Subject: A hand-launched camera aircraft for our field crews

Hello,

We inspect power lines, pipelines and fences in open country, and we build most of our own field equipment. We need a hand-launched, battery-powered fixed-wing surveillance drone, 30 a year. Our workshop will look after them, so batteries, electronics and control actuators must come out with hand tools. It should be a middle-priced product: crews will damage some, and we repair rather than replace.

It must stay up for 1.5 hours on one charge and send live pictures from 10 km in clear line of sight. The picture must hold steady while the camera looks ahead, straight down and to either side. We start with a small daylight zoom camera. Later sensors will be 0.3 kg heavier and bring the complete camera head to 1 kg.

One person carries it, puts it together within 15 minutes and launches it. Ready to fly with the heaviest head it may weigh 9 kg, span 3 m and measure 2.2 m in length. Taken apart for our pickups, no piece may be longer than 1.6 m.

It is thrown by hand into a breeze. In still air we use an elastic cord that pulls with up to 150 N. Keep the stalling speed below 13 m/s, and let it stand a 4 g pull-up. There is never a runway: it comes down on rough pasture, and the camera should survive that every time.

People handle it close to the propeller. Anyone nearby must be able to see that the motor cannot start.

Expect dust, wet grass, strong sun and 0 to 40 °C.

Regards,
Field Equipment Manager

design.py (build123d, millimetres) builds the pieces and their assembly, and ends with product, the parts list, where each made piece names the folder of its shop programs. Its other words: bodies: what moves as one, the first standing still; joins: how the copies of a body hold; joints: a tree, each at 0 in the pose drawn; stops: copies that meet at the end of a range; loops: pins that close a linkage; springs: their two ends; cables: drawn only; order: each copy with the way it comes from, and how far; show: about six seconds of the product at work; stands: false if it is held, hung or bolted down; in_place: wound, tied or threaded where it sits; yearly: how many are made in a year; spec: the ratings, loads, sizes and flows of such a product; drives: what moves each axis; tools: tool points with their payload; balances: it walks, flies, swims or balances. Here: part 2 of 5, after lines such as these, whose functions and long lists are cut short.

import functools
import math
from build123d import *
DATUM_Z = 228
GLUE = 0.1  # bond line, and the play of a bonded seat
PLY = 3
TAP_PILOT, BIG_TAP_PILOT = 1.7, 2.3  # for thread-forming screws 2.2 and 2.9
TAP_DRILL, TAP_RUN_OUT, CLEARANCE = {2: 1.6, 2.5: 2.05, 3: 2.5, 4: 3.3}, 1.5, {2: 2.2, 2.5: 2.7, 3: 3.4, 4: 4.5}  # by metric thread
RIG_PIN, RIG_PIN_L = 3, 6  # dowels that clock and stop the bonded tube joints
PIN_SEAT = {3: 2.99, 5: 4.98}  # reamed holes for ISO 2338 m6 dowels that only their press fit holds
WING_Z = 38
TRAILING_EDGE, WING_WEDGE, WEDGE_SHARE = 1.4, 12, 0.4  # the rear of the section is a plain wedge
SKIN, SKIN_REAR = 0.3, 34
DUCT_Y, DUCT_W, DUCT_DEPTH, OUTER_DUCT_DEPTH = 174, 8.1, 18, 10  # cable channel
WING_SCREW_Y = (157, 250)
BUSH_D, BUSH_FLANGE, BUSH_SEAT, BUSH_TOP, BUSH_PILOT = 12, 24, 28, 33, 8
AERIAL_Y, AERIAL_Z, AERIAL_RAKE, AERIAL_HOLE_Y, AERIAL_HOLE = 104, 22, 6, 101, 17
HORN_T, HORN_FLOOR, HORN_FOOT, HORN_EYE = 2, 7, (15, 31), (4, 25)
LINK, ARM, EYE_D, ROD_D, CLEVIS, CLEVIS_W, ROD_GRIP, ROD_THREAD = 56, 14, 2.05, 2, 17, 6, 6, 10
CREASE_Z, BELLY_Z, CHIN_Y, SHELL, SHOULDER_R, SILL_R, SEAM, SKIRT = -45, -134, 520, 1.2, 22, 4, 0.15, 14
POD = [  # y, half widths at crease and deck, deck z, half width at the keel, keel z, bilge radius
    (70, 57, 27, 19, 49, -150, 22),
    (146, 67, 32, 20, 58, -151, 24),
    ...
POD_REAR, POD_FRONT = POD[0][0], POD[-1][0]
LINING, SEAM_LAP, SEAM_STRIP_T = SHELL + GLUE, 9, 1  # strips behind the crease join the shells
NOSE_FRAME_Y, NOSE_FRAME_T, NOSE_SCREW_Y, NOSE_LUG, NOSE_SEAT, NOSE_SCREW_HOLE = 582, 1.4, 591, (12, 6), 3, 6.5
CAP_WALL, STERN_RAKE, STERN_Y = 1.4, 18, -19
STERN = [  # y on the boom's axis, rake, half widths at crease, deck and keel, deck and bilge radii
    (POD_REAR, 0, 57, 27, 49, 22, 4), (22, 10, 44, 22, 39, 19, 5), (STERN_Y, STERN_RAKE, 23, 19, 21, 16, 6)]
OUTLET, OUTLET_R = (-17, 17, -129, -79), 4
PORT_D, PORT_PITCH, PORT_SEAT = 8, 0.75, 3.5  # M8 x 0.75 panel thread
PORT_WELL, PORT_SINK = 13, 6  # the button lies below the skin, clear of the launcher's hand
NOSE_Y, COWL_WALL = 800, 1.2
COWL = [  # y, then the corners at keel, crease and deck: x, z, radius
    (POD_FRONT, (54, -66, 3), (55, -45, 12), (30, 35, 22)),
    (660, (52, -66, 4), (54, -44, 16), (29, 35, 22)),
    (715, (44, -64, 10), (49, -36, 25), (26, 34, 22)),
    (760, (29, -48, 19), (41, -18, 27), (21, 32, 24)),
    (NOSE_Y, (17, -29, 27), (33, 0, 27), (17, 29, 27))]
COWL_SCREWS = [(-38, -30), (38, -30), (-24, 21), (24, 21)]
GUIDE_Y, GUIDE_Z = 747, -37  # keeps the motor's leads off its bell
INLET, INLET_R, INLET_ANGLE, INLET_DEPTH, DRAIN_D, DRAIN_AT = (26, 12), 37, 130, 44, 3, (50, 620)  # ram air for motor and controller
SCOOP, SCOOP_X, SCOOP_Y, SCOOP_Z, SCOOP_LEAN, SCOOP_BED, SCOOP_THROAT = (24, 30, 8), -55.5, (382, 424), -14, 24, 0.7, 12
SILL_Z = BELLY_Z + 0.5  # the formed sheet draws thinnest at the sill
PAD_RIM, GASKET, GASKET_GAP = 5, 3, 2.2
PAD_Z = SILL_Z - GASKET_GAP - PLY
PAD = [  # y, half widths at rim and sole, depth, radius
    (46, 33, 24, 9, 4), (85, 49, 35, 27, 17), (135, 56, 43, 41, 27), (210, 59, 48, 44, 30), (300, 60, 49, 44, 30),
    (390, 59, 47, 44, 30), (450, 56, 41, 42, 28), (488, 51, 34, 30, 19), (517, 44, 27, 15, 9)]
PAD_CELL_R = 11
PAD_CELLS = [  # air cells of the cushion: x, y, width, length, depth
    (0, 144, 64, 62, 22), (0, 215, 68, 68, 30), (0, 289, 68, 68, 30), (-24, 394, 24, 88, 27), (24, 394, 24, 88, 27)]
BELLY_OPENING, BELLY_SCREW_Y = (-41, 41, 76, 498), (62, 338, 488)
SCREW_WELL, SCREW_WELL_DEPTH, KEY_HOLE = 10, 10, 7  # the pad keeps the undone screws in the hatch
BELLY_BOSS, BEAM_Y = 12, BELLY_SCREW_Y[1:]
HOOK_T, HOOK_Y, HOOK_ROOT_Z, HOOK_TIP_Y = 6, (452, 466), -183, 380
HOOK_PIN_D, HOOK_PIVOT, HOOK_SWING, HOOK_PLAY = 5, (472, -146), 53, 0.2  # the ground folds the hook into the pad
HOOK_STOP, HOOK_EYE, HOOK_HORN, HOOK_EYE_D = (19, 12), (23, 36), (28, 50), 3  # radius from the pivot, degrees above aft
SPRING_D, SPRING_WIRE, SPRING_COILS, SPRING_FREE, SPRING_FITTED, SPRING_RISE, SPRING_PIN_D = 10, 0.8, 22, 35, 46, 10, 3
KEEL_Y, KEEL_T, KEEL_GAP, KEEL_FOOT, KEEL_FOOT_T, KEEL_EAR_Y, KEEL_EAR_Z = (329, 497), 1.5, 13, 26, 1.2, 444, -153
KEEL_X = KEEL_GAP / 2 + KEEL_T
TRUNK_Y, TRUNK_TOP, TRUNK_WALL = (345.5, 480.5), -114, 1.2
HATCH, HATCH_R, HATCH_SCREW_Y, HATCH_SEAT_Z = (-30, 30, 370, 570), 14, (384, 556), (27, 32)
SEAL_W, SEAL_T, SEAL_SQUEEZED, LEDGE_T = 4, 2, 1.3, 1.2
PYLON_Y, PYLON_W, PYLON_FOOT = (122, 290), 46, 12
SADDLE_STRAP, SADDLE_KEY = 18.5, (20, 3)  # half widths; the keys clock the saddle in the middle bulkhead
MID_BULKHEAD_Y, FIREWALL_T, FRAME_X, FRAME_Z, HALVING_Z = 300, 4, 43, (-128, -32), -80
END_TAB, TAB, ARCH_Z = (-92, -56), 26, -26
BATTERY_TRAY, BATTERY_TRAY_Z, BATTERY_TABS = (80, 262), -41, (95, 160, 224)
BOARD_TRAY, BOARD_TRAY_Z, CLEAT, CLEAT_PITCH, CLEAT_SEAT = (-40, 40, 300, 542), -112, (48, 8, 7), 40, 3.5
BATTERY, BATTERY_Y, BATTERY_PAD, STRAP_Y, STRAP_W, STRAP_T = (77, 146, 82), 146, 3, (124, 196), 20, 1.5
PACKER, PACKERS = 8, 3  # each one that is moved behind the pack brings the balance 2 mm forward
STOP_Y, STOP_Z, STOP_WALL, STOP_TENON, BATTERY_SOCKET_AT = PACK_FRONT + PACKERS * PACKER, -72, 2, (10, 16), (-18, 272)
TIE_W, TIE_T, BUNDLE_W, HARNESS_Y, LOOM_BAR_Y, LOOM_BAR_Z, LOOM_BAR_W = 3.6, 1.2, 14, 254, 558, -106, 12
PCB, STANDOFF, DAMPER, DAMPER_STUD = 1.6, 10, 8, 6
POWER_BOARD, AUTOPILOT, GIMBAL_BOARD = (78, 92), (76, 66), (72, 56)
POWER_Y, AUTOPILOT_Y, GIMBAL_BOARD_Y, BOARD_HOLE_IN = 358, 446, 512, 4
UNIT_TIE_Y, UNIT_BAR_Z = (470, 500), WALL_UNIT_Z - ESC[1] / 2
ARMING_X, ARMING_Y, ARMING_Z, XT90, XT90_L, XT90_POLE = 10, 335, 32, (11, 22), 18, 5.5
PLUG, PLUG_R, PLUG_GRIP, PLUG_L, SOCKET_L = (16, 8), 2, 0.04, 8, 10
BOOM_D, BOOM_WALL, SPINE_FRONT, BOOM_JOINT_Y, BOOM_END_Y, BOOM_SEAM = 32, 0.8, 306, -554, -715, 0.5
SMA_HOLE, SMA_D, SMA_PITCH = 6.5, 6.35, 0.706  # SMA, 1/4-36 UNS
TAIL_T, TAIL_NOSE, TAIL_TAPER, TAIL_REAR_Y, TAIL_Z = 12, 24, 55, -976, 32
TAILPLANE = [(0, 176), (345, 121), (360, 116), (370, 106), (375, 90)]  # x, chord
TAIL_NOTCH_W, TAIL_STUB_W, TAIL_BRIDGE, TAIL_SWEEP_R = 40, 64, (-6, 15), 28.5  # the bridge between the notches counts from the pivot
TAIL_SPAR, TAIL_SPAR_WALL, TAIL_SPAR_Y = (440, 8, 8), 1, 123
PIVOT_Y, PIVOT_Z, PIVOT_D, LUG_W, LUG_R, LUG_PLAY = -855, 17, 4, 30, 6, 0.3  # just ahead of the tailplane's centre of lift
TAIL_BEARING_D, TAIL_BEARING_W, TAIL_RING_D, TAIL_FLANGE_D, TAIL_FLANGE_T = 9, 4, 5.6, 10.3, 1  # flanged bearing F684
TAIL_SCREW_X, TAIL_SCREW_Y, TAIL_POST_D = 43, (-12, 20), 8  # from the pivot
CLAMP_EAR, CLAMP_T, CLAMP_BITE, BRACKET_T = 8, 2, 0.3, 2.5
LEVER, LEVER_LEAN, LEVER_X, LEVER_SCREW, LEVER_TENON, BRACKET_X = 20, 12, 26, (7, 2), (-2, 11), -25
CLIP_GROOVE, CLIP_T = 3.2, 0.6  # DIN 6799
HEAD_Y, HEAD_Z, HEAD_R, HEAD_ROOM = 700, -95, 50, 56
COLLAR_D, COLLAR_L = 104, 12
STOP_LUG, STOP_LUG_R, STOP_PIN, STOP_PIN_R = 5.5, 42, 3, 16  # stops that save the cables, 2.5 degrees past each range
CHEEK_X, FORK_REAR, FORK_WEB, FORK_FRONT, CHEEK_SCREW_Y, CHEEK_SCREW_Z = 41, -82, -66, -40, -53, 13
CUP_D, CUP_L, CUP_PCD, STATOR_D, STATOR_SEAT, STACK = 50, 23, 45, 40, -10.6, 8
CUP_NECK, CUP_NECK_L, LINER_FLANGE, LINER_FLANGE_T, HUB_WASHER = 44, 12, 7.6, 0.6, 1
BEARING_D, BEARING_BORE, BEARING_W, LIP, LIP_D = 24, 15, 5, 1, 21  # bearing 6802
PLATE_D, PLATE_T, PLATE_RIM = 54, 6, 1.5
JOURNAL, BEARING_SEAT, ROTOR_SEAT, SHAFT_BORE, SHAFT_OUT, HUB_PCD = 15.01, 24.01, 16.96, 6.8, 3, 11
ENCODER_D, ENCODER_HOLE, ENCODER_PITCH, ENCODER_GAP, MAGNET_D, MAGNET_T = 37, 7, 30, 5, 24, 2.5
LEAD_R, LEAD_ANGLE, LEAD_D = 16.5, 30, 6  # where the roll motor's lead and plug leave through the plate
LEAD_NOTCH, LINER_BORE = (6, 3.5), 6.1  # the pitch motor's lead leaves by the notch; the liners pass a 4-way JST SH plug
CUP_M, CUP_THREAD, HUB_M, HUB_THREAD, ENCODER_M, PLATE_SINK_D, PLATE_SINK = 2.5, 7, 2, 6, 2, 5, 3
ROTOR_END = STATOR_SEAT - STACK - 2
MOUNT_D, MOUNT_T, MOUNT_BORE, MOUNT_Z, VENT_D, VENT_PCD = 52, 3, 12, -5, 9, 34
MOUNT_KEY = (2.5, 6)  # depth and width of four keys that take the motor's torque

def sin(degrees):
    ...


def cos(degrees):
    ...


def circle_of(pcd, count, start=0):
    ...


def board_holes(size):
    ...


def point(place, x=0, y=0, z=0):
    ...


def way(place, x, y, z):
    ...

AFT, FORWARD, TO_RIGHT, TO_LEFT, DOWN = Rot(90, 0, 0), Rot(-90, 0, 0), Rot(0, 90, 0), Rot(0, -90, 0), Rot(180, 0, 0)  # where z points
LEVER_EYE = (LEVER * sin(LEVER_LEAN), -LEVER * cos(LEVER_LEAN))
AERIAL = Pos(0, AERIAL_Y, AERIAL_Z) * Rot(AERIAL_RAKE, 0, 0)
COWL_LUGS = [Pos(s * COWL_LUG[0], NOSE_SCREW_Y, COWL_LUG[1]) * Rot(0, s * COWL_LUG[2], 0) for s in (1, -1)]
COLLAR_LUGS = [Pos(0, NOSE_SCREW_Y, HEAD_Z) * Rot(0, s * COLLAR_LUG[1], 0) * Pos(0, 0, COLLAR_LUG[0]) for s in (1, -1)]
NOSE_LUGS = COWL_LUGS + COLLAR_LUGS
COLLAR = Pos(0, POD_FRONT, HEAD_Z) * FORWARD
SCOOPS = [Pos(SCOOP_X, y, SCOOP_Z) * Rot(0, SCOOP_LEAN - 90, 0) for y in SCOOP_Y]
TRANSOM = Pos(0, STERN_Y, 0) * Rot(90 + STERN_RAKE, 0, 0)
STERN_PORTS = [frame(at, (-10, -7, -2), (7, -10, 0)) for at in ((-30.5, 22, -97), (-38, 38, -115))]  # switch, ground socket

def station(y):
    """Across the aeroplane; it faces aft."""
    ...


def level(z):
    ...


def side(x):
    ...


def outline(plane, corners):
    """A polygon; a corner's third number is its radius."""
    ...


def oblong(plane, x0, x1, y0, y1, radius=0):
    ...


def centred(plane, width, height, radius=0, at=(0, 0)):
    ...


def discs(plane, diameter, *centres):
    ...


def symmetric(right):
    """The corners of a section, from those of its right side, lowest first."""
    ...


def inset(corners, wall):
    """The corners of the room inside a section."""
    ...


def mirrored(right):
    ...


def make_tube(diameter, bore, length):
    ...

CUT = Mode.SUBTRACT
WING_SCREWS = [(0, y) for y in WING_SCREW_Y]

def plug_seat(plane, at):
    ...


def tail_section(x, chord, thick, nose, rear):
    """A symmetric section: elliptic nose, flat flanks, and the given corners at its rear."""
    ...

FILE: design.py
@functools.cache
def tailplane_blank():
    sections = [tail_section(x, chord, TAIL_T, TAIL_NOSE, [(TAIL_TAPER, TAIL_T / 2), (0, TRAILING_EDGE / 2)]) for x, chord in TAILPLANE]
    with BuildPart() as blank:
        loft(sections[:2], ruled=True)
        loft(sections[1:])
        mirror(about=Plane.YZ)
    return blank.part


def tail_notches():
    """For the fin and for the fixed stub."""
    rear, front = (PIVOT_Y + y - TAIL_REAR_Y for y in TAIL_BRIDGE)
    return [oblong(Plane.XY, -TAIL_NOTCH_W / 2, TAIL_NOTCH_W / 2, -12, rear, 6), oblong(Plane.XY, -TAIL_STUB_W / 2 - 1, TAIL_STUB_W / 2 + 1, front, TAILPLANE[0][1] + 12, 3.5)]


def tail_spar_slot():
    return centred(level(-TAIL_T / 2), TAIL_SPAR[0] + 8, TAIL_SPAR[1] + GLUE, 3.5, (0, TAIL_SPAR_Y))


CLAMP_SCREWS = [(s * TAIL_SCREW_X, y) for s in (-1, 1) for y in TAIL_SCREW_Y]
TAIL_POSTS = [(x, PIVOT_Y + y - TAIL_REAR_Y) for x, y in CLAMP_SCREWS]


def make_tailplane():
    with BuildPart() as tailplane:
        add(tailplane_blank())
        for notch in tail_notches():
            extrude(notch, TAIL_T, both=True, mode=CUT)
        extrude(tail_spar_slot(), TAIL_SPAR[2], both=True, mode=CUT)
        extrude(discs(Plane.XY, TAIL_POST_D + GLUE, *TAIL_POSTS), TAIL_T, both=True, mode=CUT)
    return tailplane.part


def make_tail_spar():
    length, width, height = TAIL_SPAR
    with BuildPart() as spar:
        Box(length, width, height)
        Box(length, width - 2 * TAIL_SPAR_WALL, height - 2 * TAIL_SPAR_WALL, mode=CUT)
    return spar.part


TAIL_SEAT = TAIL_Z - TAIL_T / 2 - PIVOT_Z
BRACKET_Z = TAIL_SEAT - BRACKET_T


def clamp_plan(plane):
    """An H: it covers the tailplane's bridge, and grips each half ahead of the spar and behind it."""
    (rear, front), inner, outer = TAIL_BRIDGE, TAIL_SCREW_X - CLAMP_EAR, TAIL_SCREW_X + CLAMP_EAR
    heel, toe = TAIL_SCREW_Y[0] - CLAMP_EAR, TAIL_SCREW_Y[1] + CLAMP_EAR
    return outline(plane, symmetric([(inner, rear, 4), (inner, heel, 5), (outer, heel, 5), (outer, toe, 5), (inner, toe, 5), (inner, front, 3)]))


def make_tail_bracket():
    rear, front = TAIL_BRIDGE
    cheek = [(rear, TAIL_SEAT), (rear, -5, 5), (3, -5, 5), (front, BRACKET_Z), (front, TAIL_SEAT)]
    inner, outer = LUG_W / 2 + LUG_PLAY, LEVER_X - HORN_T / 2
    with BuildPart() as bracket:
        extrude(clamp_plan(level(BRACKET_Z)), BRACKET_T)
        extrude(outline(side(BRACKET_X), cheek), -BRACKET_X - inner, dir=(1, 0, 0))
        extrude(outline(side(inner), cheek), outer - inner, dir=(1, 0, 0))
        for s in (-1, 1):  # collars bear on the bearings' inner rings
            extrude(discs(side(s * inner), TAIL_RING_D + 1), s * (0.05 - LUG_PLAY))
        extrude(oblong(level(BRACKET_Z), outer, outer + HORN_T + GLUE, LEVER_TENON[0] - GLUE, LEVER_TENON[1] + GLUE), BRACKET_T, mode=CUT)
        extrude(discs(level(TAIL_SEAT), TAIL_POST_D, *CLAMP_SCREWS), TAIL_T - CLAMP_BITE)
        chamfer(bracket.edges().group_by(Axis.Z)[-1], 0.4)
        extrude(discs(level(TAIL_SEAT + TAIL_T), 4, *CLAMP_SCREWS), -9, mode=CUT)
        extrude(discs(side(outer), TAP_PILOT, LEVER_SCREW), -8.5, mode=CUT)
        extrude(discs(Plane.YZ, PIVOT_D), 40, both=True, mode=CUT)
    return bracket.part


def make_tail_clamp():
    """Squeezes the tailplane and its spar onto the bracket."""
    with BuildPart() as clamp:
        extrude(clamp_plan(Plane.XY), CLAMP_T)
        with Locations(*CLAMP_SCREWS):
            Hole(CLEARANCE[3] / 2)
    return clamp.part


def lever_blank():
    (y, z), (rear, front), (heel, toe) = LEVER_EYE, TAIL_BRIDGE, LEVER_TENON
    tenon = [(toe, BRACKET_Z), (toe, TAIL_SEAT - 0.2), (heel, TAIL_SEAT - 0.2), (heel, BRACKET_Z)]
    with BuildPart() as lever:
        extrude(outline(Plane.YZ, [(rear, BRACKET_Z), (rear, -3, 6), (y - 2.5, z - 3.3, 3), (y + 3.2, z - 3.3, 2.5), (y + 4, -4, 6), (front, BRACKET_Z), *tenon]), HORN_T / 2, both=True)
        extrude(discs(Plane.YZ, 2.4, LEVER_SCREW), HORN_T, both=True, mode=CUT)
    return lever.part


def make_tail_lever():
    """Its tenon and shoulders drive the bracket; it is bonded and screwed to the bracket's cheek."""
    with BuildPart() as lever:
        add(lever_blank())
        extrude(discs(Plane.YZ, PIVOT_D + 0.2), HORN_T, both=True, mode=CUT)
        extrude(discs(Plane.YZ, EYE_D, LEVER_EYE), HORN_T, both=True, mode=CUT)
    return lever.part


CLIP_X = (BRACKET_X - LUG_PLAY - CLIP_T - 0.1, LEVER_X + HORN_T / 2 + LUG_PLAY)
TAIL_SHAFT = (CLIP_X[0] - 2, CLIP_X[1] + 2.7)


def make_tail_shaft():
    with BuildPart() as shaft:
        extrude(discs(level(TAIL_SHAFT[0]), PIVOT_D), TAIL_SHAFT[1] - TAIL_SHAFT[0])
        chamfer(shaft.edges().filter_by(GeomType.CIRCLE), 0.3)
        for z in CLIP_X:
            revolve(oblong(Plane.XZ, CLIP_GROOVE / 2, PIVOT_D, z, z + CLIP_T + 0.1), Axis.Z, mode=CUT)
    return shaft.part


def make_tail_outer_ring():
    with BuildPart() as ring:
        extrude(discs(Plane.XY, TAIL_BEARING_D), TAIL_BEARING_W)
        extrude(discs(Plane.XY, TAIL_FLANGE_D), TAIL_FLANGE_T)
        Hole(TAIL_RING_D / 2 + 0.2)
    return ring.part


# ==== Pod
@functools.cache
def upper_body(wall=0):
    """The pod above its crease; with a wall, the room inside, which runs on below the crease."""
    sections = []
    for y, crease, deck, top, *_ in POD:
        past = SKIRT if wall else -SEAM
        corners = symmetric([(crease + past * (crease - deck) / (top - CREASE_Z), CREASE_Z - past), (deck, top, SHOULDER_R)])
        sections.append(outline(station(y), inset(corners, wall)))
    with BuildPart() as body:
        loft(sections)
    return body.part


@functools.cache
def lower_body(wall=0):
    """The pod below its crease, flat where the belly hatch lies."""
    sections = []
    for y, crease, _, _, keel, bottom, bilge in POD:
        past = SKIRT if wall else -SEAM
        corners = symmetric([(keel, bottom, bilge), (crease + past * (crease - keel) / (CREASE_Z - bottom), CREASE_Z + past)])
        sections.append(outline(station(y), inset(corners, wall)))
    with BuildPart() as body:
        loft(sections)
        extrude(outline(Plane.YZ, inset([(0, -164), (CHIN_Y + 18, -164), (CHIN_Y, BELLY_Z, 3), (0, BELLY_Z)], -wall)), 80, both=True, mode=CUT)
        belly = body.faces().filter_by(GeomType.BSPLINE, reverse=True).filter_by_position(Axis.Z, -DATUM_Z, BELLY_Z + SILL_R)
        fillet(belly.edges().filter_by(GeomType.BSPLINE), SILL_R - wall)
    return body.part


def shell_length():
    return oblong(Plane.XY, -90, 90, POD_REAR + SEAM, POD_FRONT - SEAM)


def pod_inside(wall, rear, front):
    """A length of the pod, less a wall."""
    halves = []
    for body, reach in ((upper_body, 100), (lower_body, -120)):
        with BuildPart() as half:
            add(body(wall))
            extrude(oblong(level(CREASE_Z), -90, 90, rear, front), reach, mode=Mode.INTERSECT)
        halves.append(half.part)
    with BuildPart() as inside:
        add(halves)
    return inside.part


@functools.cache
def seam_strip(rear, front):
    """Lies behind the crease on the right side, bonded to both shells."""
    with BuildPart() as strip:
        add(pod_inside(LINING, rear + SEAM, front - SEAM))
        extrude(oblong(Plane.YZ, rear, front, CREASE_Z - SEAM_LAP, CREASE_Z + SEAM_LAP), 90, mode=Mode.INTERSECT)
        add(pod_inside(LINING + SEAM_STRIP_T, rear, front), mode=CUT)
    return strip.part


def make_right_rear_strip():
    return seam_strip(POD_REAR + PLY, MID_BULKHEAD_Y)


def make_left_rear_strip():
    return mirrored(make_right_rear_strip())


def make_right_front_strip():
    return seam_strip(MID_BULKHEAD_Y + PLY, NOSE_FRAME_Y)


def make_left_front_strip():
    return mirrored(make_right_front_strip())


def lug_plan(place, rear, front, grow=0):
    """On the outer face of one of the nose's lugs, from station rear to front."""
    half = NOSE_LUG[0] / 2 + grow
    return oblong(Plane(place).offset(grow), -half, half, rear - NOSE_SCREW_Y, front - NOSE_SCREW_Y)


def nose_lug(place):
    """It reaches aft through the front bulkhead into the nose frame, and carries an insert."""
    with BuildPart() as lug:
        extrude(lug_plan(place, NOSE_SCREW_Y - 6, POD_FRONT + 2), -NOSE_LUG[1])
        chamfer(lug.faces().sort_by(Axis(point(place), way(place, 0, 1, 0)))[0].edges(), 0.8)
        extrude(discs(Plane(place), 4), -NOSE_LUG[1], mode=CUT)
    return lug.part


def make_nose_frame():
    """The hoop that ends the pod. With its four screws out, bulkhead, cowl, motor and head draw off forward as one."""
    rear, front = NOSE_FRAME_Y, POD_FRONT - FIREWALL_T
    with BuildPart() as room:
        add(pod_inside(LINING + NOSE_FRAME_T, rear - 1, front + 1))
        for place in NOSE_LUGS:
            extrude(lug_plan(place, rear - 1, front + 1, GLUE), 10, mode=CUT)
        for s in (-1, 1):  # webs, with a foot on each side frame
            foot = FRAME_X + PLY + GLUE
            extrude(oblong(station(front + 1), s * foot, s * 70, END_TAB[0] - 10, FRAME_Z[1]), 4, mode=CUT)
            extrude(oblong(station(front + 1), s * foot, s * (foot + NOSE_FRAME_T), END_TAB[0] - 10, FRAME_Z[1]), front - rear + 2, mode=CUT)
    with BuildPart() as hoop:
        add(pod_inside(LINING, rear, front))
        add(room.part, mode=CUT)
        for place in NOSE_LUGS:
            extrude(discs(Plane(place), CLEARANCE[3]), 10, mode=CUT)
            extrude(discs(Plane(place).offset(NOSE_SEAT), NOSE_SCREW_HOLE), 10, mode=CUT)
    return hoop.part


def pylon_plan(plane, grow=0):
    (rear, front), half = PYLON_Y, PYLON_W / 2
    return outline(plane, inset(symmetric([(8, rear, 5), (half, rear + 45, 120), (half, front - 36, 60), (9, front, 10)]), -grow))


def saddle_plan(plane, grow=0):
    """The pylon's foot, which runs on aft to carry the aerial."""
    (rear, front), half = PYLON_Y, PYLON_W / 2
    return outline(plane, inset(symmetric([(7, AERIAL_Y - 10, 5), (half, rear + 40, 120), (half, front - 36, 60), (9, front, 10)]), -grow - 1))


def hatch_plan(grow=0):
    x0, x1, y0, y1 = HATCH
    return oblong(Plane.XY, x0 - grow, x1 + grow, y0 - grow, y1 + grow, HATCH_R + grow)


def arming_collar(plane, play=0):
    return centred(plane, XT90[0] + 4 + 2 * play, XT90[1] + 4 + 2 * play, 3.5 + play, (ARMING_X, ARMING_Y))


def upper_openings():
    return [saddle_plan(Plane.XY, GLUE), hatch_plan(0.4), arming_collar(Plane.XY, GLUE)]


def make_upper_shell():
    with BuildPart() as shell:
        add(upper_body())
        extrude(shell_length(), 200, both=True, mode=Mode.INTERSECT)
        add(upper_body(SHELL), mode=CUT)
        for sketch in upper_openings():
            extrude(sketch, 50, both=True, mode=CUT)
        for place in SCOOPS:
            extrude(discs(Plane(place), SCOOP_THROAT + GLUE), 4, both=True, mode=CUT)
        for place in COWL_LUGS:
            extrude(discs(Plane(place), NOSE_SCREW_HOLE), 10, mode=CUT)
    return shell.part


def belly_opening():
    return oblong(Plane.XY, *BELLY_OPENING, 12)


def make_lower_shell():
    with BuildPart() as shell:
        add(lower_body())
        extrude(shell_length(), 200, both=True, mode=Mode.INTERSECT)
        add(lower_body(SHELL), mode=CUT)
        extrude(belly_opening(), -200, mode=CUT)
        extrude(oblong(level(SILL_Z), -80, 80, 0, PAD[-1][0]), -1, mode=CUT)
        for place in COLLAR_LUGS:
            extrude(discs(Plane(place), NOSE_SCREW_HOLE), 10, mode=CUT)
    return shell.part


def make_top_hatch():
    with BuildPart() as hatch:
        add(upper_body())
        extrude(hatch_plan(), 50, mode=Mode.INTERSECT)
        add(upper_body(SHELL), mode=CUT)
        for y, z in zip(HATCH_SCREW_Y, HATCH_SEAT_Z):
            extrude(discs(level(z), 13, (0, y)), 4)
            extrude(discs(level(z), 3.4, (0, y)), 4, mode=CUT)
    return hatch.part


def make_hatch_frame():
    """The ledge under the top hatch, with a rebate for the seal."""
    with BuildPart() as rebate:
        extrude(hatch_plan(0.4), 50)
        add(upper_body(SHELL + SEAL_SQUEEZED), mode=CUT)
    with BuildPart() as ledge:
        add(upper_body(LINING))
        extrude(hatch_plan(5), 50, mode=Mode.INTERSECT)
        add(upper_body(SHELL + SEAL_SQUEEZED + LEDGE_T), mode=CUT)
        extrude(oblong(Plane.XY, HATCH[0] + SEAL_W, HATCH[1] - SEAL_W, HATCH[2] + 24, HATCH[3] - 24, 10), 50, mode=CUT)
        for y, z in zip(HATCH_SCREW_Y, HATCH_SEAT_Z):
            extrude(discs(level(z + 1.2), 17, (0, y)), -3)
            extrude(discs(level(z), 9, (0, y)), -6)
            extrude(discs(level(z), 14, (0, y)), 5, mode=CUT)
            extrude(discs(level(z), 4, (0, y)), -6, mode=CUT)
        add(rebate.part, mode=CUT)
    return ledge.part


def make_hatch_seal():
    """Sponge tape; the hatch squeezes it by a third."""
    with BuildPart() as seal:
        add(upper_body(SHELL + SEAL_SQUEEZED - SEAL_T))
        extrude(hatch_plan(), 50, mode=Mode.INTERSECT)
        add(upper_body(SHELL + SEAL_SQUEEZED), mode=CUT)
        extrude(hatch_plan(-SEAL_W), 50, mode=CUT)
    return seal.part


def stern_sections(wall):
    sections = []
    for y, rake, crease, deck, keel, deck_r, bilge in STERN:
        corners = symmetric([(keel, SILL_Z / cos(rake), bilge), (crease, CREASE_Z / cos(rake)), (deck, POD[0][3] / cos(rake), deck_r)])
        sections.append(outline(Plane(Pos(0, y, 0) * Rot(90 + rake, 0, 0)), inset(corners, wall)))
    return sections


def make_stern_cap():
    with BuildPart() as room:
        loft(stern_sections(CAP_WALL))
        split(bisect_by=Plane(TRANSOM).offset(-2), keep=Keep.BOTTOM)
        split(bisect_by=station(POD_REAR - CAP_WALL))
    with BuildPart() as cap:
        loft(stern_sections(0))
        add(room.part, mode=CUT)
        extrude(outline(station(POD_REAR), symmetric([(42, BELLY_Z + 7, 5), (49, CREASE_Z, 5), (28, 0, 5)])), 3, mode=CUT)  # leaves the flange that is bonded
        extrude(discs(station(POD_REAR), BOOM_D + 2 * GLUE), 110, mode=CUT)
        extrude(oblong(Plane(TRANSOM), *OUTLET, OUTLET_R), 2.5, both=True, mode=CUT)
        for port in STERN_PORTS:
            floor = Plane(port).offset(-PORT_SINK)
            extrude(discs(Plane(port), PORT_WELL + 3), -PORT_SINK - PORT_SEAT)
            extrude(discs(floor, PORT_WELL), PORT_SINK + 4, mode=CUT)
            extrude(discs(floor, PORT_D + 0.3), -PORT_SEAT, mode=CUT)
        extrude(oblong(level(SILL_Z + 1), -BELLY_BOSS / 2 - 1, BELLY_BOSS / 2 + 1, BELLY_SCREW_Y[0] - 7, POD_REAR), 9)
        extrude(discs(level(PAD_Z + PLY), BELLY_BOSS, BELLY_SCREWS[0]), GASKET_GAP + 1)
        extrude(discs(level(PAD_Z + PLY), 5, BELLY_SCREWS[0]), 14, mode=CUT)
    return cap.part


def make_outlet_grille():
    x0, x1, y0, y1 = OUTLET
    with BuildPart() as grille:
        extrude(oblong(Plane.XY, x0 - 1.5, x1 + 1.5, y0 - 1.5, y1 + 1.5, OUTLET_R + 1), 1.2)
        extrude(oblong(Plane.XY, x0 + GLUE, x1 - GLUE, y0 + GLUE, y1 - GLUE, OUTLET_R), -2)
        with BuildSketch():
            with Locations((0, (y0 + y1) / 2)), GridLocations(1, 6, 1, 8):
                SlotOverall(x1 - x0 - 6, 3.5)
        extrude(amount=3, both=True, mode=CUT)
    return grille.part


def capsule(radius, rear, y=0, z=0):
    """Half of a round-nosed cylinder along y, to revolve."""
    with BuildSketch(Plane.YZ) as sketch:
        with BuildLine():
            Polyline((y + radius, z), (rear, z), (rear, z - radius), (y, z - radius))
            CenterArc((y, z), radius, -90, 90)
        make_face()
    return sketch.sketch


def mount_plan(plane, play=0):
    depth, width = MOUNT_KEY
    with BuildSketch(plane) as sketch:
        Circle((MOUNT_D + play) / 2)
        with PolarLocations(MOUNT_D / 2, 4, 45):
            Rectangle(2 * depth - play, width - play, mode=CUT)
    return sketch.sketch


def make_nose_cowl():
    roll_axis = Axis((0, 0, HEAD_Z), (0, 1, 0))
    with BuildPart() as room:
        loft([outline(station(y), inset(symmetric(corners), COWL_WALL)) for y, *corners in COWL])
        extrude(oblong(Plane.XY, -70, 70, POD_FRONT + COWL_WALL, NOSE_Y + MOUNT_Z), 90, both=True, mode=Mode.INTERSECT)
        revolve(capsule(HEAD_ROOM + COWL_WALL, POD_FRONT - 5, HEAD_Y, HEAD_Z), roll_axis, mode=CUT)
        for x, z in COWL_SCREWS:  # two webs tie each boss to the walls
            extrude(oblong(station(POD_FRONT), x, 3 * x, z - 1.2, z + 1.2), -9, mode=CUT)
            extrude(oblong(station(POD_FRONT), x - 1.2, x + 1.2, z, 3 * z), -9, mode=CUT)
        extrude(oblong(station(GUIDE_Y), -11, 11, -70, GUIDE_Z + 5, 2), 2, both=True, mode=CUT)
        for place in COWL_LUGS:  # a root ties each lug to the wall
            extrude(lug_plan(place, POD_FRONT, POD_FRONT + 8), NOSE_LUG[1], both=True, mode=CUT)
    with BuildPart() as cowl:
        loft([outline(station(y), symmetric(corners)) for y, *corners in COWL])
        revolve(capsule(HEAD_ROOM, POD_FRONT - 5, HEAD_Y, HEAD_Z), roll_axis, mode=CUT)
        extrude(centred(station(POD_FRONT), MOUNT_D + 2, MOUNT_D + 8, MOUNT_D / 2, (0, -3)), -5, mode=CUT)  # the motor goes in from behind
        add(room.part, mode=CUT)
        extrude(centred(station(GUIDE_Y), 17, 6.4, 3, (0, GUIDE_Z)), 2, both=True, mode=CUT)
        extrude(discs(station(NOSE_Y), MOUNT_D - 6), 8, mode=CUT)
        extrude(mount_plan(station(NOSE_Y + MOUNT_Z + MOUNT_T), GLUE), MOUNT_T, mode=CUT)
        for s in (-1, 1):
            extrude(centred(Plane(Rot(0, s * INLET_ANGLE, 0) * Pos(0, NOSE_Y, INLET_R) * AFT), *INLET, 5), INLET_DEPTH, mode=CUT)
            extrude(discs(level(COWL[0][1][1]), DRAIN_D, (s * DRAIN_AT[0], DRAIN_AT[1])), 4, both=True, mode=CUT)
        add([nose_lug(place) for place in COWL_LUGS])
        extrude(discs(station(POD_FRONT), 7, *COWL_SCREWS), -9)
        extrude(discs(station(POD_FRONT), BIG_TAP_PILOT, *COWL_SCREWS), -9, mode=CUT)
    return cowl.part


def make_air_scoop():
    """A blister with its mouth forward; its throat is bonded into the shell."""
    (width, length, height), wall = SCOOP, 1.2
    with BuildPart() as room:
        extrude(centred(level(wall), width - 2 * wall, length - 2 * wall, width / 2 - 1 - wall), height - 2 * wall)
        fillet(room.edges().group_by(Axis.Z)[-1], height - 1.5 - wall)
    with BuildPart() as scoop:
        extrude(centred(Plane.XY, width, length, width / 2 - 1), height)
        fillet(scoop.edges().group_by(Axis.Z)[-1], height - 1.5)
        extrude(discs(Plane.XY, SCOOP_THROAT), -3)
        add(room.part, mode=CUT)
        extrude(discs(Plane.XY, SCOOP_THROAT - 2), 3, both=True, mode=CUT)
        extrude(oblong(Plane.XZ, -6, 6, wall, height - 3, 1.5), -length, mode=CUT)
    return scoop.part

def make_wing_saddle():
    top, (key_x, key_z) = WING_Z - SKIN, SADDLE_KEY
    with BuildPart() as saddle:
        extrude(saddle_plan(level(PYLON_FOOT)), top - PYLON_FOOT)
        deck = [(y, max(z, AERIAL_Z - 2) + 1) for y, _, _, z, *_ in POD[:4]]  # the foot fills the shell's opening all round
        extrude(outline(Plane.YZ, [(POD_REAR, 0), (deck[-1][0], 0), *deck[::-1]]), PYLON_W, both=True, mode=Mode.INTERSECT)
        extrude(pylon_plan(level(PYLON_FOOT)), top - PYLON_FOOT)
        extrude(pylon_plan(level(PYLON_FOOT), -1.6), top - 2 - PYLON_FOOT, mode=CUT)
        for y in WING_SCREW_Y:  # each screw's boss runs down into a strap round the spine
            extrude(outline(station(y), symmetric([(SADDLE_STRAP, -SADDLE_STRAP, 18), (SADDLE_STRAP, PYLON_FOOT + 4), (9, top - 1)])), 8, both=True)
        extrude(centred(station(MID_BULKHEAD_Y), 2 * key_x, 2 * key_z + 4), MID_BULKHEAD_Y - WING_SCREW_Y[1] - 4)
        extrude(centred(station(MID_BULKHEAD_Y), 2 * key_x, 2 * key_z), -PLY)
        extrude(discs(Plane(AERIAL), 13), -4)
        extrude(discs(Plane(AERIAL), SMA_HOLE), -4, mode=CUT)
        extrude(discs(station(0), BOOM_D + GLUE), -SPINE_FRONT, mode=CUT)
        extrude(discs(Plane.YZ, RIG_PIN + GLUE, (WING_SCREW_Y[1], 0)), BOOM_D, mode=CUT)
        extrude(discs(level(top), BUSH_D + 0.2, *WING_SCREWS), -BUSH_PILOT, mode=CUT)
        extrude(discs(level(top), 6, *WING_SCREWS), -BUSH_PILOT - 11, mode=CUT)
        extrude(centred(level(top), PLUG[0] + 3, PLUG[1] + 3, PLUG_R + 1.5, (0, DUCT_Y)), -SOCKET_L - 1.5)  # the socket stands on a floor
        extrude(plug_seat(level(top), (0, DUCT_Y)), -SOCKET_L, mode=CUT)
        extrude(oblong(station(DUCT_Y), -5, 5, top - SOCKET_L, top - 3), -PLUG[1], mode=CUT)  # its lead
        extrude(discs(station(PYLON_Y[0] - 1), 5, (0, AERIAL_Z + 4)), -5, mode=CUT)  # the aerial's lead
        extrude(discs(station(WING_SCREW_Y[0]), 5, (9, AERIAL_Z)), 8, both=True, mode=CUT)
    return saddle.part


def belly_blank():
    with BuildPart() as blank:
        loft([outline(station(y), symmetric([(sole, -depth, radius), (rim, -PAD_RIM), (rim, 1)])) for y, rim, sole, depth, radius in PAD])
        split(bisect_by=Plane.XY, keep=Keep.BOTTOM)
    return blank.part


@functools.cache
def belly_plan():
    return -belly_blank().faces().sort_by(Axis.Z)[-1]


def hook_slots(play, plane=Plane.XY):
    """For the folded hook, and for the ears of its keels."""
    rear, front, half = TRUNK_Y[0] + TRUNK_WALL, TRUNK_Y[1] + play, KEEL_X + play
    return [oblong(plane, -HOOK_T / 2 - 1 - play, HOOK_T / 2 + 1 + play, rear - play, front, 2.3 * play), oblong(plane, -half, half, KEEL_EAR_Y - play, front, 2.3 * play)]


def pad_cells():
    return [(centred(Plane.XY, width, length, PAD_CELL_R, (x, y)), depth) for x, y, width, length, depth in PAD_CELLS]


BELLY_SCREWS = [(0, y) for y in BELLY_SCREW_Y]


def make_belly_pad():
    with BuildPart() as pad:
        add(belly_blank())
        extrude(discs(Plane.XY, KEY_HOLE, *BELLY_SCREWS), -50, mode=CUT)
        extrude(discs(Plane.XY, SCREW_WELL, *BELLY_SCREWS), -SCREW_WELL_DEPTH, mode=CUT)
        for slot in hook_slots(1.5):
            extrude(slot, -50, mode=CUT)
        for cell, depth in pad_cells():
            extrude(cell, -depth, mode=CUT)
    return pad.part


def make_belly_hatch():
    """Whole under the battery, which it shields from stones."""
    with BuildPart() as hatch:
        extrude(belly_plan(), PLY, dir=(0, 0, 1))
        for opening in (*hook_slots(GLUE), *[cell for cell, _ in pad_cells()[-2:]]):
            extrude(opening, PLY, mode=CUT)
        with Locations(*BELLY_SCREWS):
            Hole(CLEARANCE[4] / 2)
    return hatch.part


def make_belly_gasket():
    with BuildPart() as gasket:
        extrude(belly_plan(), GASKET, dir=(0, 0, 1))
        extrude(belly_opening(), GASKET, mode=CUT)
        extrude(discs(Plane.XY, BELLY_BOSS + 1, BELLY_SCREWS[0]), GASKET, mode=CUT)
    return gasket.part


def about_hook(radius, angle, aside=0):
    """y and z of a place at a radius from the hook's pivot, and aside from that radius the way the hook folds."""
    return (HOOK_PIVOT[0] - radius * cos(angle) + aside * sin(angle), HOOK_PIVOT[1] + radius * sin(angle) + aside * cos(angle))


HOOK_PINS, SPRING_EYE = [HOOK_PIVOT, about_hook(*HOOK_STOP)], about_hook(*HOOK_EYE)
SPRING_PIN = (SPRING_EYE[0] - SPRING_FITTED * cos(SPRING_RISE), SPRING_EYE[1] + SPRING_FITTED * sin(SPRING_RISE))


def hook_blank():
    """One pin stands in the notch between stem and horn: the horn takes the cord's pull on it, and the stem meets it when folded."""
    (rear, front), (reach, angle), pin = HOOK_Y, HOOK_STOP, HOOK_PIN_D / 2
    notch = [about_hook(reach + 4, angle - HOOK_SWING, -pin), about_hook(reach - 4, angle - HOOK_SWING, -pin), about_hook(reach - 4, angle, pin), about_hook(HOOK_HORN[0], angle, pin)]
    boss = (HOOK_PIVOT[0] + 8, HOOK_PIVOT[1] + 3)
    with BuildPart() as hook:
        with BuildSketch(side(-HOOK_T / 2)) as sketch:
            with BuildLine():
                Polyline((rear, HOOK_ROOT_Z), *notch, about_hook(*HOOK_HORN), boss, (front, HOOK_ROOT_Z))
                ThreePointArc((front, HOOK_ROOT_Z), (444, -211), (408, -DATUM_Z))
                Line((408, -DATUM_Z), (HOOK_TIP_Y, -DATUM_Z))
                ThreePointArc((HOOK_TIP_Y, -DATUM_Z), (HOOK_TIP_Y - 3, 3 - DATUM_Z), (HOOK_TIP_Y, 6 - DATUM_Z))
                Line((HOOK_TIP_Y, 6 - DATUM_Z), (408, 9 - DATUM_Z))
                ThreePointArc((408, 9 - DATUM_Z), (435, -204), (rear, HOOK_ROOT_Z))
            make_face()
            for corner, radius in ((boss, 6), (notch[1], 1.5), (notch[2], 1.5), (notch[3], 2), (about_hook(*HOOK_HORN), 2)):
                fillet(sketch.vertices().sort_by_distance((*corner, 0))[0], radius)
        extrude(amount=HOOK_T, dir=(1, 0, 0))
    return hook.part


def make_launch_hook():
    with BuildPart() as hook:
        add(hook_blank())
        extrude(discs(Plane.YZ, HOOK_PIN_D + 0.1, HOOK_PIVOT), HOOK_T, both=True, mode=CUT)
        extrude(discs(Plane.YZ, HOOK_EYE_D, SPRING_EYE), HOOK_T, both=True, mode=CUT)
    return hook.part


def make_hook_spring():
    return make_tube(SPRING_D, SPRING_D - 2 * SPRING_WIRE, SPRING_FITTED)


def keel_blank():
    (heel, toe), (rear, front), floor, beam = KEEL_Y, TRUNK_Y, PAD_Z + PLY + KEEL_FOOT_T, FRAME_Z[0]
    with BuildPart() as keel:
        extrude(outline(Plane.YZ, [(heel, floor), (KEEL_EAR_Y, floor), (KEEL_EAR_Y, KEEL_EAR_Z, 8), (front, KEEL_EAR_Z, 7), (front, floor), (toe, floor), (toe, beam),
                                   (front, beam, 0.4), (front, TRUNK_TOP), (rear, TRUNK_TOP), (rear, beam, 0.4), (heel, beam)]), KEEL_T)
    return keel.part


def make_hook_keel():
    """One each side of the hook; both ends lie under the hatch beams and bear on them."""
    with BuildPart() as keel:
        add(keel_blank())
        extrude(discs(Plane.YZ, PIN_SEAT[HOOK_PIN_D], *HOOK_PINS), KEEL_T, mode=CUT)
        extrude(discs(Plane.YZ, PIN_SEAT[SPRING_PIN_D], SPRING_PIN), KEEL_T, mode=CUT)
    return keel.part


def make_hook_block():
    """Joins both keels to the hatch, and closes the trunk between them against dirt and water."""
    (rear, front), floor, half = TRUNK_Y, PAD_Z + PLY, (KEEL_GAP - GLUE) / 2
    with BuildPart() as block:
        extrude(oblong(level(floor), -KEEL_FOOT / 2, KEEL_FOOT / 2, *KEEL_Y, 4), KEEL_FOOT_T)
        for opening in (*hook_slots(GLUE, level(floor)), discs(level(floor), BELLY_BOSS + 0.4, *BELLY_SCREWS[1:])):
            extrude(opening, KEEL_FOOT_T, mode=CUT)
        with BuildSketch(Plane.YZ):
            add(oblong(Plane.XY, rear, front + 0.3, floor, TRUNK_TOP))
            add(oblong(Plane.XY, rear + TRUNK_WALL, front - TRUNK_WALL, floor, TRUNK_TOP - TRUNK_WALL), mode=CUT)
        extrude(amount=half, both=True)
        for s in (-1, 1):  # cheeks guide the hook at its pivot
            extrude(outline(side(s * half), [(HOOK_PIVOT[0] - 10, KEEL_EAR_Z, 4), (front, KEEL_EAR_Z, 7), (front, floor + 4), (HOOK_PIVOT[0] - 10, floor)]),
                    s * (HOOK_T / 2 + HOOK_PLAY - half))
        extrude(discs(Plane.YZ, HOOK_PIN_D + 0.2, HOOK_PIVOT), KEEL_GAP, both=True, mode=CUT)
    return block.part


def make_hatch_beam():
    """Pegged between the frames. The board tray lies on it, and its boss stops the belly hatch against the gasket."""
    low, top, posts = FRAME_Z[0], BOARD_TRAY_Z, circle_of(CLEAT_PITCH, 2)
    with BuildPart() as beam:
        extrude(centred(level(low), 2 * FRAME_X, 14), top - low)
        extrude(discs(Plane.YZ, 5, (0, (low + top) / 2)), FRAME_X + PLY, both=True)
        for s in (-1, 1):
            for x0, x1 in ((6, CLEAT_PITCH / 2 - 5), (CLEAT_PITCH / 2 + 5, FRAME_X - 2)):
                extrude(oblong(level(low + 2), s * x0, s * x1, -5, 5, 2), top - low, mode=CUT)
        extrude(discs(level(PAD_Z + PLY), BELLY_BOSS), low - PAD_Z - PLY)
        extrude(discs(level(PAD_Z + PLY), 5), 30, mode=CUT)
        extrude(discs(level(low), 3.4, *posts), top - low, mode=CUT)
        extrude(discs(level(low), 6.4, *posts), top - low - CLEAT_SEAT, mode=CUT)
    return beam.part


def make_tray_cleat():
    with BuildPart() as cleat:
        extrude(centred(Plane.XY, *CLEAT[:2], 2), 1.5)
        extrude(discs(Plane.XY, CLEAT[1] - 1, *circle_of(CLEAT_PITCH, 2)), CLEAT[2])
        with Locations(*circle_of(CLEAT_PITCH, 2)):
            Hole(BIG_TAP_PILOT / 2)
    return cleat.part


# ==== Frame
def bulkhead_blank(y, rear, thickness):
    """The pod's inside at station y, less the bond line, from rear forward."""
    with BuildPart() as blank:
        for body, keep in ((upper_body, Keep.TOP), (lower_body, Keep.BOTTOM)):
            half = section(body(LINING), station(y), mode=Mode.PRIVATE).face().split(level(CREASE_Z), keep)
            extrude(half.moved(Pos(0, rear - y, 0)), thickness, dir=(0, 1, 0))
    return blank.part


def frame_slots(y, z0, z1):
    with BuildSketch(station(y)) as sketch:
        with Locations(*[(s * (FRAME_X + PLY / 2), (z0 + z1) / 2) for s in (-1, 1)]):
            Rectangle(PLY + GLUE, z1 - z0 + GLUE)
    return sketch.sketch


def make_rear_bulkhead():
    face = station(POD_REAR + PLY)
    with BuildPart() as bulkhead:
        add(bulkhead_blank(POD_REAR + SEAM, POD_REAR, PLY))
        extrude(discs(face, BOOM_D + GLUE), PLY, mode=CUT)
        extrude(oblong(face, -11, 11, 0, 30), PLY, mode=CUT)
        extrude(oblong(face, -33, 33, -116, ARCH_Z, 8), PLY, mode=CUT)
        extrude(frame_slots(POD_REAR + PLY, *END_TAB), PLY, mode=CUT)
    return bulkhead.part


def make_middle_bulkhead():
    face = station(MID_BULKHEAD_Y + PLY)
    with BuildPart() as bulkhead:
        add(bulkhead_blank(MID_BULKHEAD_Y, MID_BULKHEAD_Y, PLY))
        extrude(discs(face, BOOM_D + GLUE), PLY, mode=CUT)
        extrude(centred(face, *[2 * half + GLUE for half in SADDLE_KEY]), PLY, mode=CUT)
        extrude(oblong(face, -FRAME_X - PLY - GLUE, FRAME_X + PLY + GLUE, -140, HALVING_Z), PLY, mode=CUT)  # open below: the board tray slides through
        extrude(oblong(face, -37, 37, -150, ARCH_Z, 12), PLY, mode=CUT)  # a hand reaches the power board's plugs
    return bulkhead.part


CUP_HOLES = circle_of(CUP_PCD, 6)
HEAD_SCREWS = [at for k, at in enumerate(CUP_HOLES) if k % 3]
PLATE_SCREWS = circle_of(CUP_PCD, 2)
HUB_SCREWS = circle_of(HUB_PCD, 3, 90)
ENCODER_SCREWS = circle_of(ENCODER_PITCH, 2, 90)
LEAD_HOLE = (LEAD_R * cos(LEAD_ANGLE), LEAD_R * sin(LEAD_ANGLE))


def make_front_bulkhead():
    face = station(POD_FRONT)
    with BuildPart() as bulkhead:
        add(bulkhead_blank(POD_FRONT - SEAM, POD_FRONT - FIREWALL_T, FIREWALL_T))
        extrude(discs(face, 42, (0, -6)), FIREWALL_T, mode=CUT)  # motor leads and cooling air
        extrude(discs(face, ENCODER_D + 1, (0, HEAD_Z)), FIREWALL_T, mode=CUT)
        extrude(discs(face, 2.9, *[(x, HEAD_Z + z) for x, z in HEAD_SCREWS]), FIREWALL_T, mode=CUT)
        extrude(discs(face, 3.2, *COWL_SCREWS), FIREWALL_T, mode=CUT)
        extrude(frame_slots(POD_FRONT, *END_TAB), FIREWALL_T, mode=CUT)
        for place in NOSE_LUGS:
            extrude(lug_plan(place, NOSE_FRAME_Y, POD_FRONT, GLUE), -NOSE_LUG[1] - 2 * GLUE, mode=CUT)
    return bulkhead.part


def stop_tenon(plane, play=0):
    return centred(plane, STOP_TENON[0] + play, STOP_TENON[1] + play, 0, (STOP_Y + STOP_TENON[0] / 2, STOP_Z + STOP_TENON[1] / 2))


def make_side_frame():
    (low, high), (tab_low, tab_high) = FRAME_Z, END_TAB
    rear, front = POD_REAR + PLY, POD_FRONT - FIREWALL_T
    with BuildPart() as side_frame:
        extrude(outline(Plane.YZ, [(rear, low), (CHIN_Y, low), (front, -104), (front, tab_low), (POD_FRONT - 1, tab_low), (POD_FRONT - 1, tab_high), (front, tab_high), (front, high),
                                   (rear, high), (rear, tab_high), (POD_REAR, tab_high), (POD_REAR, tab_low), (rear, tab_low)]), PLY)
        extrude(oblong(Plane.YZ, MID_BULKHEAD_Y - GLUE / 2, MID_BULKHEAD_Y + PLY + GLUE / 2, HALVING_Z, high), PLY, mode=CUT)
        for window in ((86, 155, -119, -52), (165, 235, -119, -52), (262, 291, -119, -46), (312, 432, -108, -42), (442, 514, -108, UNIT_BAR_Z), (526, 590, -98, -42)):
            extrude(oblong(Plane.YZ, *window, 10), PLY, mode=CUT)
        for tab, y, z in (*[(TAB, y, BATTERY_TRAY_Z) for y in BATTERY_TABS], (LOOM_BAR_W, LOOM_BAR_Y, LOOM_BAR_Z)):
            extrude(centred(Plane.YZ, tab + 3 * GLUE, PLY + 2 * GLUE, 0, (y, z + PLY / 2)), PLY, mode=CUT)
        extrude(discs(Plane.YZ, 5.3, *[(y, (low + BOARD_TRAY_Z) / 2) for y in BEAM_Y]), PLY, mode=CUT)
        extrude(stop_tenon(Plane.YZ, 2 * GLUE), PLY, mode=CUT)
    return side_frame.part


def tie_slots(y):
    with BuildSketch() as sketch:
        with Locations(*[(s * (BUNDLE_W + TIE_T + 1) / 2, y) for s in (-1, 1)]):
            Rectangle(TIE_T + 1, TIE_W + 1)
    return sketch.sketch


def make_loom_bar():
    """The head's cables are tied to it, so that their twist ends short of the plugs."""
    with BuildPart() as bar:
        extrude(centred(Plane.XY, 2 * FRAME_X, LOOM_BAR_W + 4), PLY)
        extrude(centred(Plane.XY, 2 * (FRAME_X + PLY), LOOM_BAR_W), PLY)
        extrude(tie_slots(0), PLY, mode=CUT)
    return bar.part


def make_battery_tray():
    with BuildPart() as tray:
        extrude(oblong(Plane.XY, -FRAME_X, FRAME_X, *BATTERY_TRAY), PLY)
        for y in BATTERY_TABS:
            extrude(centred(Plane.XY, 2 * (FRAME_X + PLY), TAB, 0, (0, y)), PLY)
        extrude(tie_slots(HARNESS_Y), PLY, mode=CUT)
        for y in STRAP_Y:
            for s in (-1, 1):
                extrude(oblong(Plane.XY, s * BATTERY[0] / 2, s * FRAME_X, y - STRAP_W / 2 - 1, y + STRAP_W / 2 + 1), PLY, mode=CUT)
        for y, length in ((99, 22), (160, 44), (225, 30)):
            extrude(centred(Plane.XY, 52, length, 10, (0, y)), PLY, mode=CUT)
    return tray.part


def make_battery_pad():
    with BuildPart() as pad:
        extrude(centred(Plane.XY, BATTERY[0] - 2, BATTERY[1] - 2, 6), BATTERY_PAD)
        extrude(centred(Plane.XY, BATTERY[0] - 28, BATTERY[1] - 28, 6), BATTERY_PAD, mode=CUT)
    return pad.part


def make_battery_packer():
    """Between the pack and its stop or the rear bulkhead, above the pack's leads."""
    with BuildPart() as packer:
        extrude(oblong(Plane.XY, -BATTERY[0] / 2, BATTERY[0] / 2, 0, BATTERY_TRAY_Z - BATTERY_PAD - STOP_Z, 4), PACKER)
    return packer.part


def make_battery_stop():
    """Takes the pack's surge in a landing, and holds its socket mouth down over the belly opening."""
    (x, y), width, depth = BATTERY_SOCKET_AT, XT90[1] + 2 * STOP_WALL, XT90[0] + 2 * STOP_WALL
    with BuildPart() as stop:
        extrude(oblong(station(STOP_Y), -FRAME_X, FRAME_X, STOP_Z, BATTERY_TRAY_Z), -STOP_WALL)
        extrude(stop_tenon(Plane.YZ), FRAME_X + PLY, both=True)
        extrude(oblong(level(STOP_Z + STOP_WALL), STOP_WALL - FRAME_X, FRAME_X - STOP_WALL, STOP_Y + STOP_WALL, y), STOP_TENON[1], mode=CUT)
        extrude(oblong(level(STOP_Z), x - width / 2, x + width / 2, STOP_Y, y + depth / 2), XT90_L + STOP_WALL)
        extrude(oblong(level(STOP_Z + STOP_WALL), x - XT90[1] / 2, x + XT90[1] / 2, STOP_Y + STOP_WALL, y - depth / 2), XT90_L, mode=CUT)
        extrude(centred(level(STOP_Z), XT90[1] + GLUE, XT90[0] + GLUE, PLUG_R, (x, y)), XT90_L, mode=CUT)
        extrude(centred(level(STOP_Z), XT90[1] - 4, XT90[0] - 2, PLUG_R, (x, y)), XT90_L + STOP_WALL, mode=CUT)
    return stop.part


BOARDS = ((POWER_BOARD, POWER_Y), (AUTOPILOT, AUTOPILOT_Y), (GIMBAL_BOARD, GIMBAL_BOARD_Y))


def make_board_tray():
    """With its four screws out it lifts, slides aft and drops through the belly."""
    with BuildPart() as tray:
        extrude(oblong(Plane.XY, *BOARD_TRAY, 3), PLY)
        for rear, front in ((310, 329), (347, 398), (416, 479), (497, 532)):
            extrude(oblong(Plane.XY, -26, 26, rear, front, 8), PLY, mode=CUT)
        for size, y in BOARDS:
            with Locations((0, y)), Locations(*board_holes(size)):
                Hole(CLEARANCE[3] / 2)
        with Locations(*[(0, y) for y in BEAM_Y]), Locations(*circle_of(CLEAT_PITCH, 2)):
            Hole(CLEARANCE[3] / 2)
    return tray.part


def make_arming_bracket():
    """Its collar stands through the deck and is sealed in by the bond; its foot is bonded to the middle bulkhead."""
    rear, half, floor, at = MID_BULKHEAD_Y + PLY, XT90[0] / 2 + 5, ARMING_Z - XT90_L - 2, (ARMING_X, ARMING_Y)
    over_spine = BOOM_D / 2 + 1
    with BuildPart() as bracket:
        extrude(oblong(level(over_spine), ARMING_X - half, ARMING_X + half, rear, ARMING_Y + XT90[1] / 2 + 5), 20)
        add(upper_body(LINING), mode=Mode.INTERSECT)
        extrude(oblong(level(over_spine), ARMING_X - half + 2, ARMING_X + half - 3, rear + 2, ARMING_Y - XT90[1] / 2 - 5, 2), 20, mode=CUT)
        extrude(outline(side(ARMING_X + half), [(rear, -12), (rear + 3, -12), (ARMING_Y, over_spine), (rear, over_spine)]), -2.5)
        extrude(arming_collar(level(floor)), ARMING_Z - floor)
        extrude(centred(level(ARMING_Z), XT90[0] + GLUE, XT90[1] + GLUE, PLUG_R, at), -XT90_L, mode=CUT)
        extrude(centred(level(floor), XT90[0] - 2, XT90[1] - 4, PLUG_R, at), 2, mode=CUT)
    return bracket.part


def make_board(size):
    with BuildPart() as board:
        extrude(centred(Plane.XY, *size, 3), PCB)
        with Locations(*board_holes(size)):
            Hole(1.6)
    return board.part


def make_power_board():
    return make_board(POWER_BOARD)


def make_autopilot():
    return make_board(AUTOPILOT)


def make_gimbal_board():
    return make_board(GIMBAL_BOARD)


def make_encoder_board():
    with BuildPart() as board:
        add(make_tube(ENCODER_D, ENCODER_HOLE, PCB))
        extrude(oblong(Plane.XY, 10, ENCODER_D, -ENCODER_D, ENCODER_D), PCB, mode=CUT)  # the motor's lead passes here
        with Locations(*ENCODER_SCREWS):
            Hole(CLEARANCE[ENCODER_M] / 2)
    return board.part


# ==== Camera head. Turned profiles are (radius, z)
EDGE = 0.3  # lead-in of turned seats
CUP_BORE = [(STATOR_D / 2 + 0.025 + EDGE, -CUP_L), (STATOR_D / 2 + 0.025, EDGE - CUP_L), (STATOR_D / 2 + 0.025, STATOR_SEAT), (STATOR_D / 2 - 0.8, STATOR_SEAT),
            (STATOR_D / 2 - 0.8, -LIP - BEARING_W), (BEARING_SEAT / 2 + EDGE, -LIP - BEARING_W), (BEARING_SEAT / 2, EDGE - LIP - BEARING_W), (BEARING_SEAT / 2, -LIP), (LIP_D / 2, -LIP), (LIP_D / 2, 0)]
PLATE_BORE = [(CUP_D / 2 + 0.02 + EDGE, PLATE_T + PLATE_RIM), (CUP_D / 2 + 0.02, PLATE_T + PLATE_RIM - EDGE), (CUP_D / 2 + 0.02, PLATE_T), (BEARING_SEAT / 2 + EDGE, PLATE_T),
              (BEARING_SEAT / 2, PLATE_T - EDGE), (BEARING_SEAT / 2, LIP), (LIP_D / 2, LIP), (LIP_D / 2, 0)]
SHAFT_NOSE = [(JOURNAL / 2 - EDGE, SHAFT_OUT), (JOURNAL / 2, SHAFT_OUT - EDGE), (JOURNAL / 2, -LIP - BEARING_W), (ROTOR_SEAT / 2 - EDGE, -LIP - BEARING_W), (ROTOR_SEAT / 2, -LIP - BEARING_W - EDGE)]
ROTOR_COLLAR = [(ROTOR_SEAT / 2, ROTOR_END), (9.5, ROTOR_END), (9.5, ROTOR_END - 1.4)]


def magnet_end(shoulder, end):
    return [(ROTOR_SEAT / 2, shoulder), (JOURNAL / 2, shoulder), (JOURNAL / 2, end + EDGE), (JOURNAL / 2 - EDGE, end)]


ROLL_SHAFT = [*SHAFT_NOSE, *ROTOR_COLLAR, (ROTOR_SEAT / 2, ROTOR_END - 1.4), *magnet_end(-CUP_L, -CUP_L - PLATE_T - 3)]
PITCH_SHAFT = [*SHAFT_NOSE, *ROTOR_COLLAR]
PITCH_STUB = [*SHAFT_NOSE, *magnet_end(-PLATE_T - 1, -PLATE_T - 1 - MAGNET_T)]


def barrel(diameter, z0, z1):
    """A plain outside from z0 to z1 with both edges broken."""
    edge = math.copysign(0.5, z1 - z0)
    return [(diameter / 2 - 0.5, z0), (diameter / 2, z0 + edge), (diameter / 2, z1 - edge), (diameter / 2 - 0.5, z1)]


CUP_OUTSIDE = [*barrel(CUP_NECK, 0, -CUP_NECK_L)[:2], (CUP_NECK / 2, -CUP_NECK_L), *barrel(CUP_D, -CUP_NECK_L, -CUP_L)]


def make_motor_cup():
    with BuildPart() as cup:
        revolve(outline(Plane.XZ, CUP_BORE + CUP_OUTSIDE), Axis.Z)
        extrude(discs(Plane.XY, STOP_PIN, (0, STOP_PIN_R)), -LIP - BEARING_W, mode=CUT)
        extrude(discs(level(-CUP_L), CUP_M, *CUP_HOLES), CUP_THREAD, mode=CUT)
        extrude(discs(level(-CUP_L), TAP_DRILL[CUP_M], *CUP_HOLES), CUP_THREAD + TAP_RUN_OUT, mode=CUT)
        extrude(oblong(level(-CUP_L), -LEAD_NOTCH[0] / 2, LEAD_NOTCH[0] / 2, -CUP_D, 0), LEAD_NOTCH[1], mode=CUT)
    return cup.part


def make_bearing_plate():
    with BuildPart() as plate:
        revolve(outline(Plane.XZ, PLATE_BORE + barrel(PLATE_D, 0, PLATE_T + PLATE_RIM)), Axis.Z)
        with Locations(*CUP_HOLES):
            Hole(CLEARANCE[CUP_M] / 2)
        extrude(discs(Plane.XY, PLATE_SINK_D, *PLATE_SCREWS), PLATE_SINK, mode=CUT)
        with Locations(*ENCODER_SCREWS):
            Hole(ENCODER_M / 2)
        with Locations(LEAD_HOLE):
            Hole(LEAD_D / 2)
    return plate.part


def make_gimbal_shaft(profile):
    with BuildPart() as shaft:
        revolve(outline(Plane.XZ, [*profile, (SHAFT_BORE / 2, profile[-1][1]), (SHAFT_BORE / 2, SHAFT_OUT)]), Axis.Z)
        extrude(discs(level(SHAFT_OUT), HUB_M, *HUB_SCREWS), -HUB_THREAD, mode=CUT)
        extrude(discs(level(SHAFT_OUT), TAP_DRILL[HUB_M], *HUB_SCREWS), -HUB_THREAD - TAP_RUN_OUT, mode=CUT)
    return shaft.part


def make_roll_shaft():
    return make_gimbal_shaft(ROLL_SHAFT)


def make_pitch_shaft():
    return make_gimbal_shaft(PITCH_SHAFT)


def make_pitch_stub():
    return make_gimbal_shaft(PITCH_STUB)


def make_head_collar():
    r = COLLAR_D / 2
    with BuildPart() as collar:
        revolve(outline(Plane.XZ, [(PLATE_D / 2 + 0.2, 0), (r, 0), (r, COLLAR_L, 1), (r - 2.5, COLLAR_L), (r - 2.5, 1.2), (PLATE_D / 2 + 0.2, 1.2)]), Axis.Z)
        extrude(oblong(Plane.XY, -STOP_LUG / 2, STOP_LUG / 2, STOP_LUG_R, r - 2), 7)  # roll stop
        add([nose_lug(COLLAR.inverse() * place) for place in COLLAR_LUGS])
    return collar.part


CHEEK_SCREWS = [(CHEEK_SCREW_Y, z) for z in (-CHEEK_SCREW_Z, CHEEK_SCREW_Z)]
HUB_SEAT = SHAFT_OUT + 3  # outer face of a hub


def make_hub_washer():
    """Spreads the screws' load over the nylon hub; the ball's cables pass through it."""
    with BuildPart() as washer:
        add(make_tube(BEARING_BORE + 1, SHAFT_BORE, HUB_WASHER))
        with Locations(*HUB_SCREWS):
            Hole(CLEARANCE[HUB_M] / 2)
    return washer.part


def liner_recess(plane):
    """Room for a liner's flange; it runs out into the hub's screw holes and leaves no thin skin beside them."""
    with BuildSketch(plane) as sketch:
        Circle(LINER_FLANGE / 2 + 0.2)
        for x, y in HUB_SCREWS:
            SlotCenterPoint((x / 2, y / 2), (x, y), HUB_M)
    return sketch.sketch
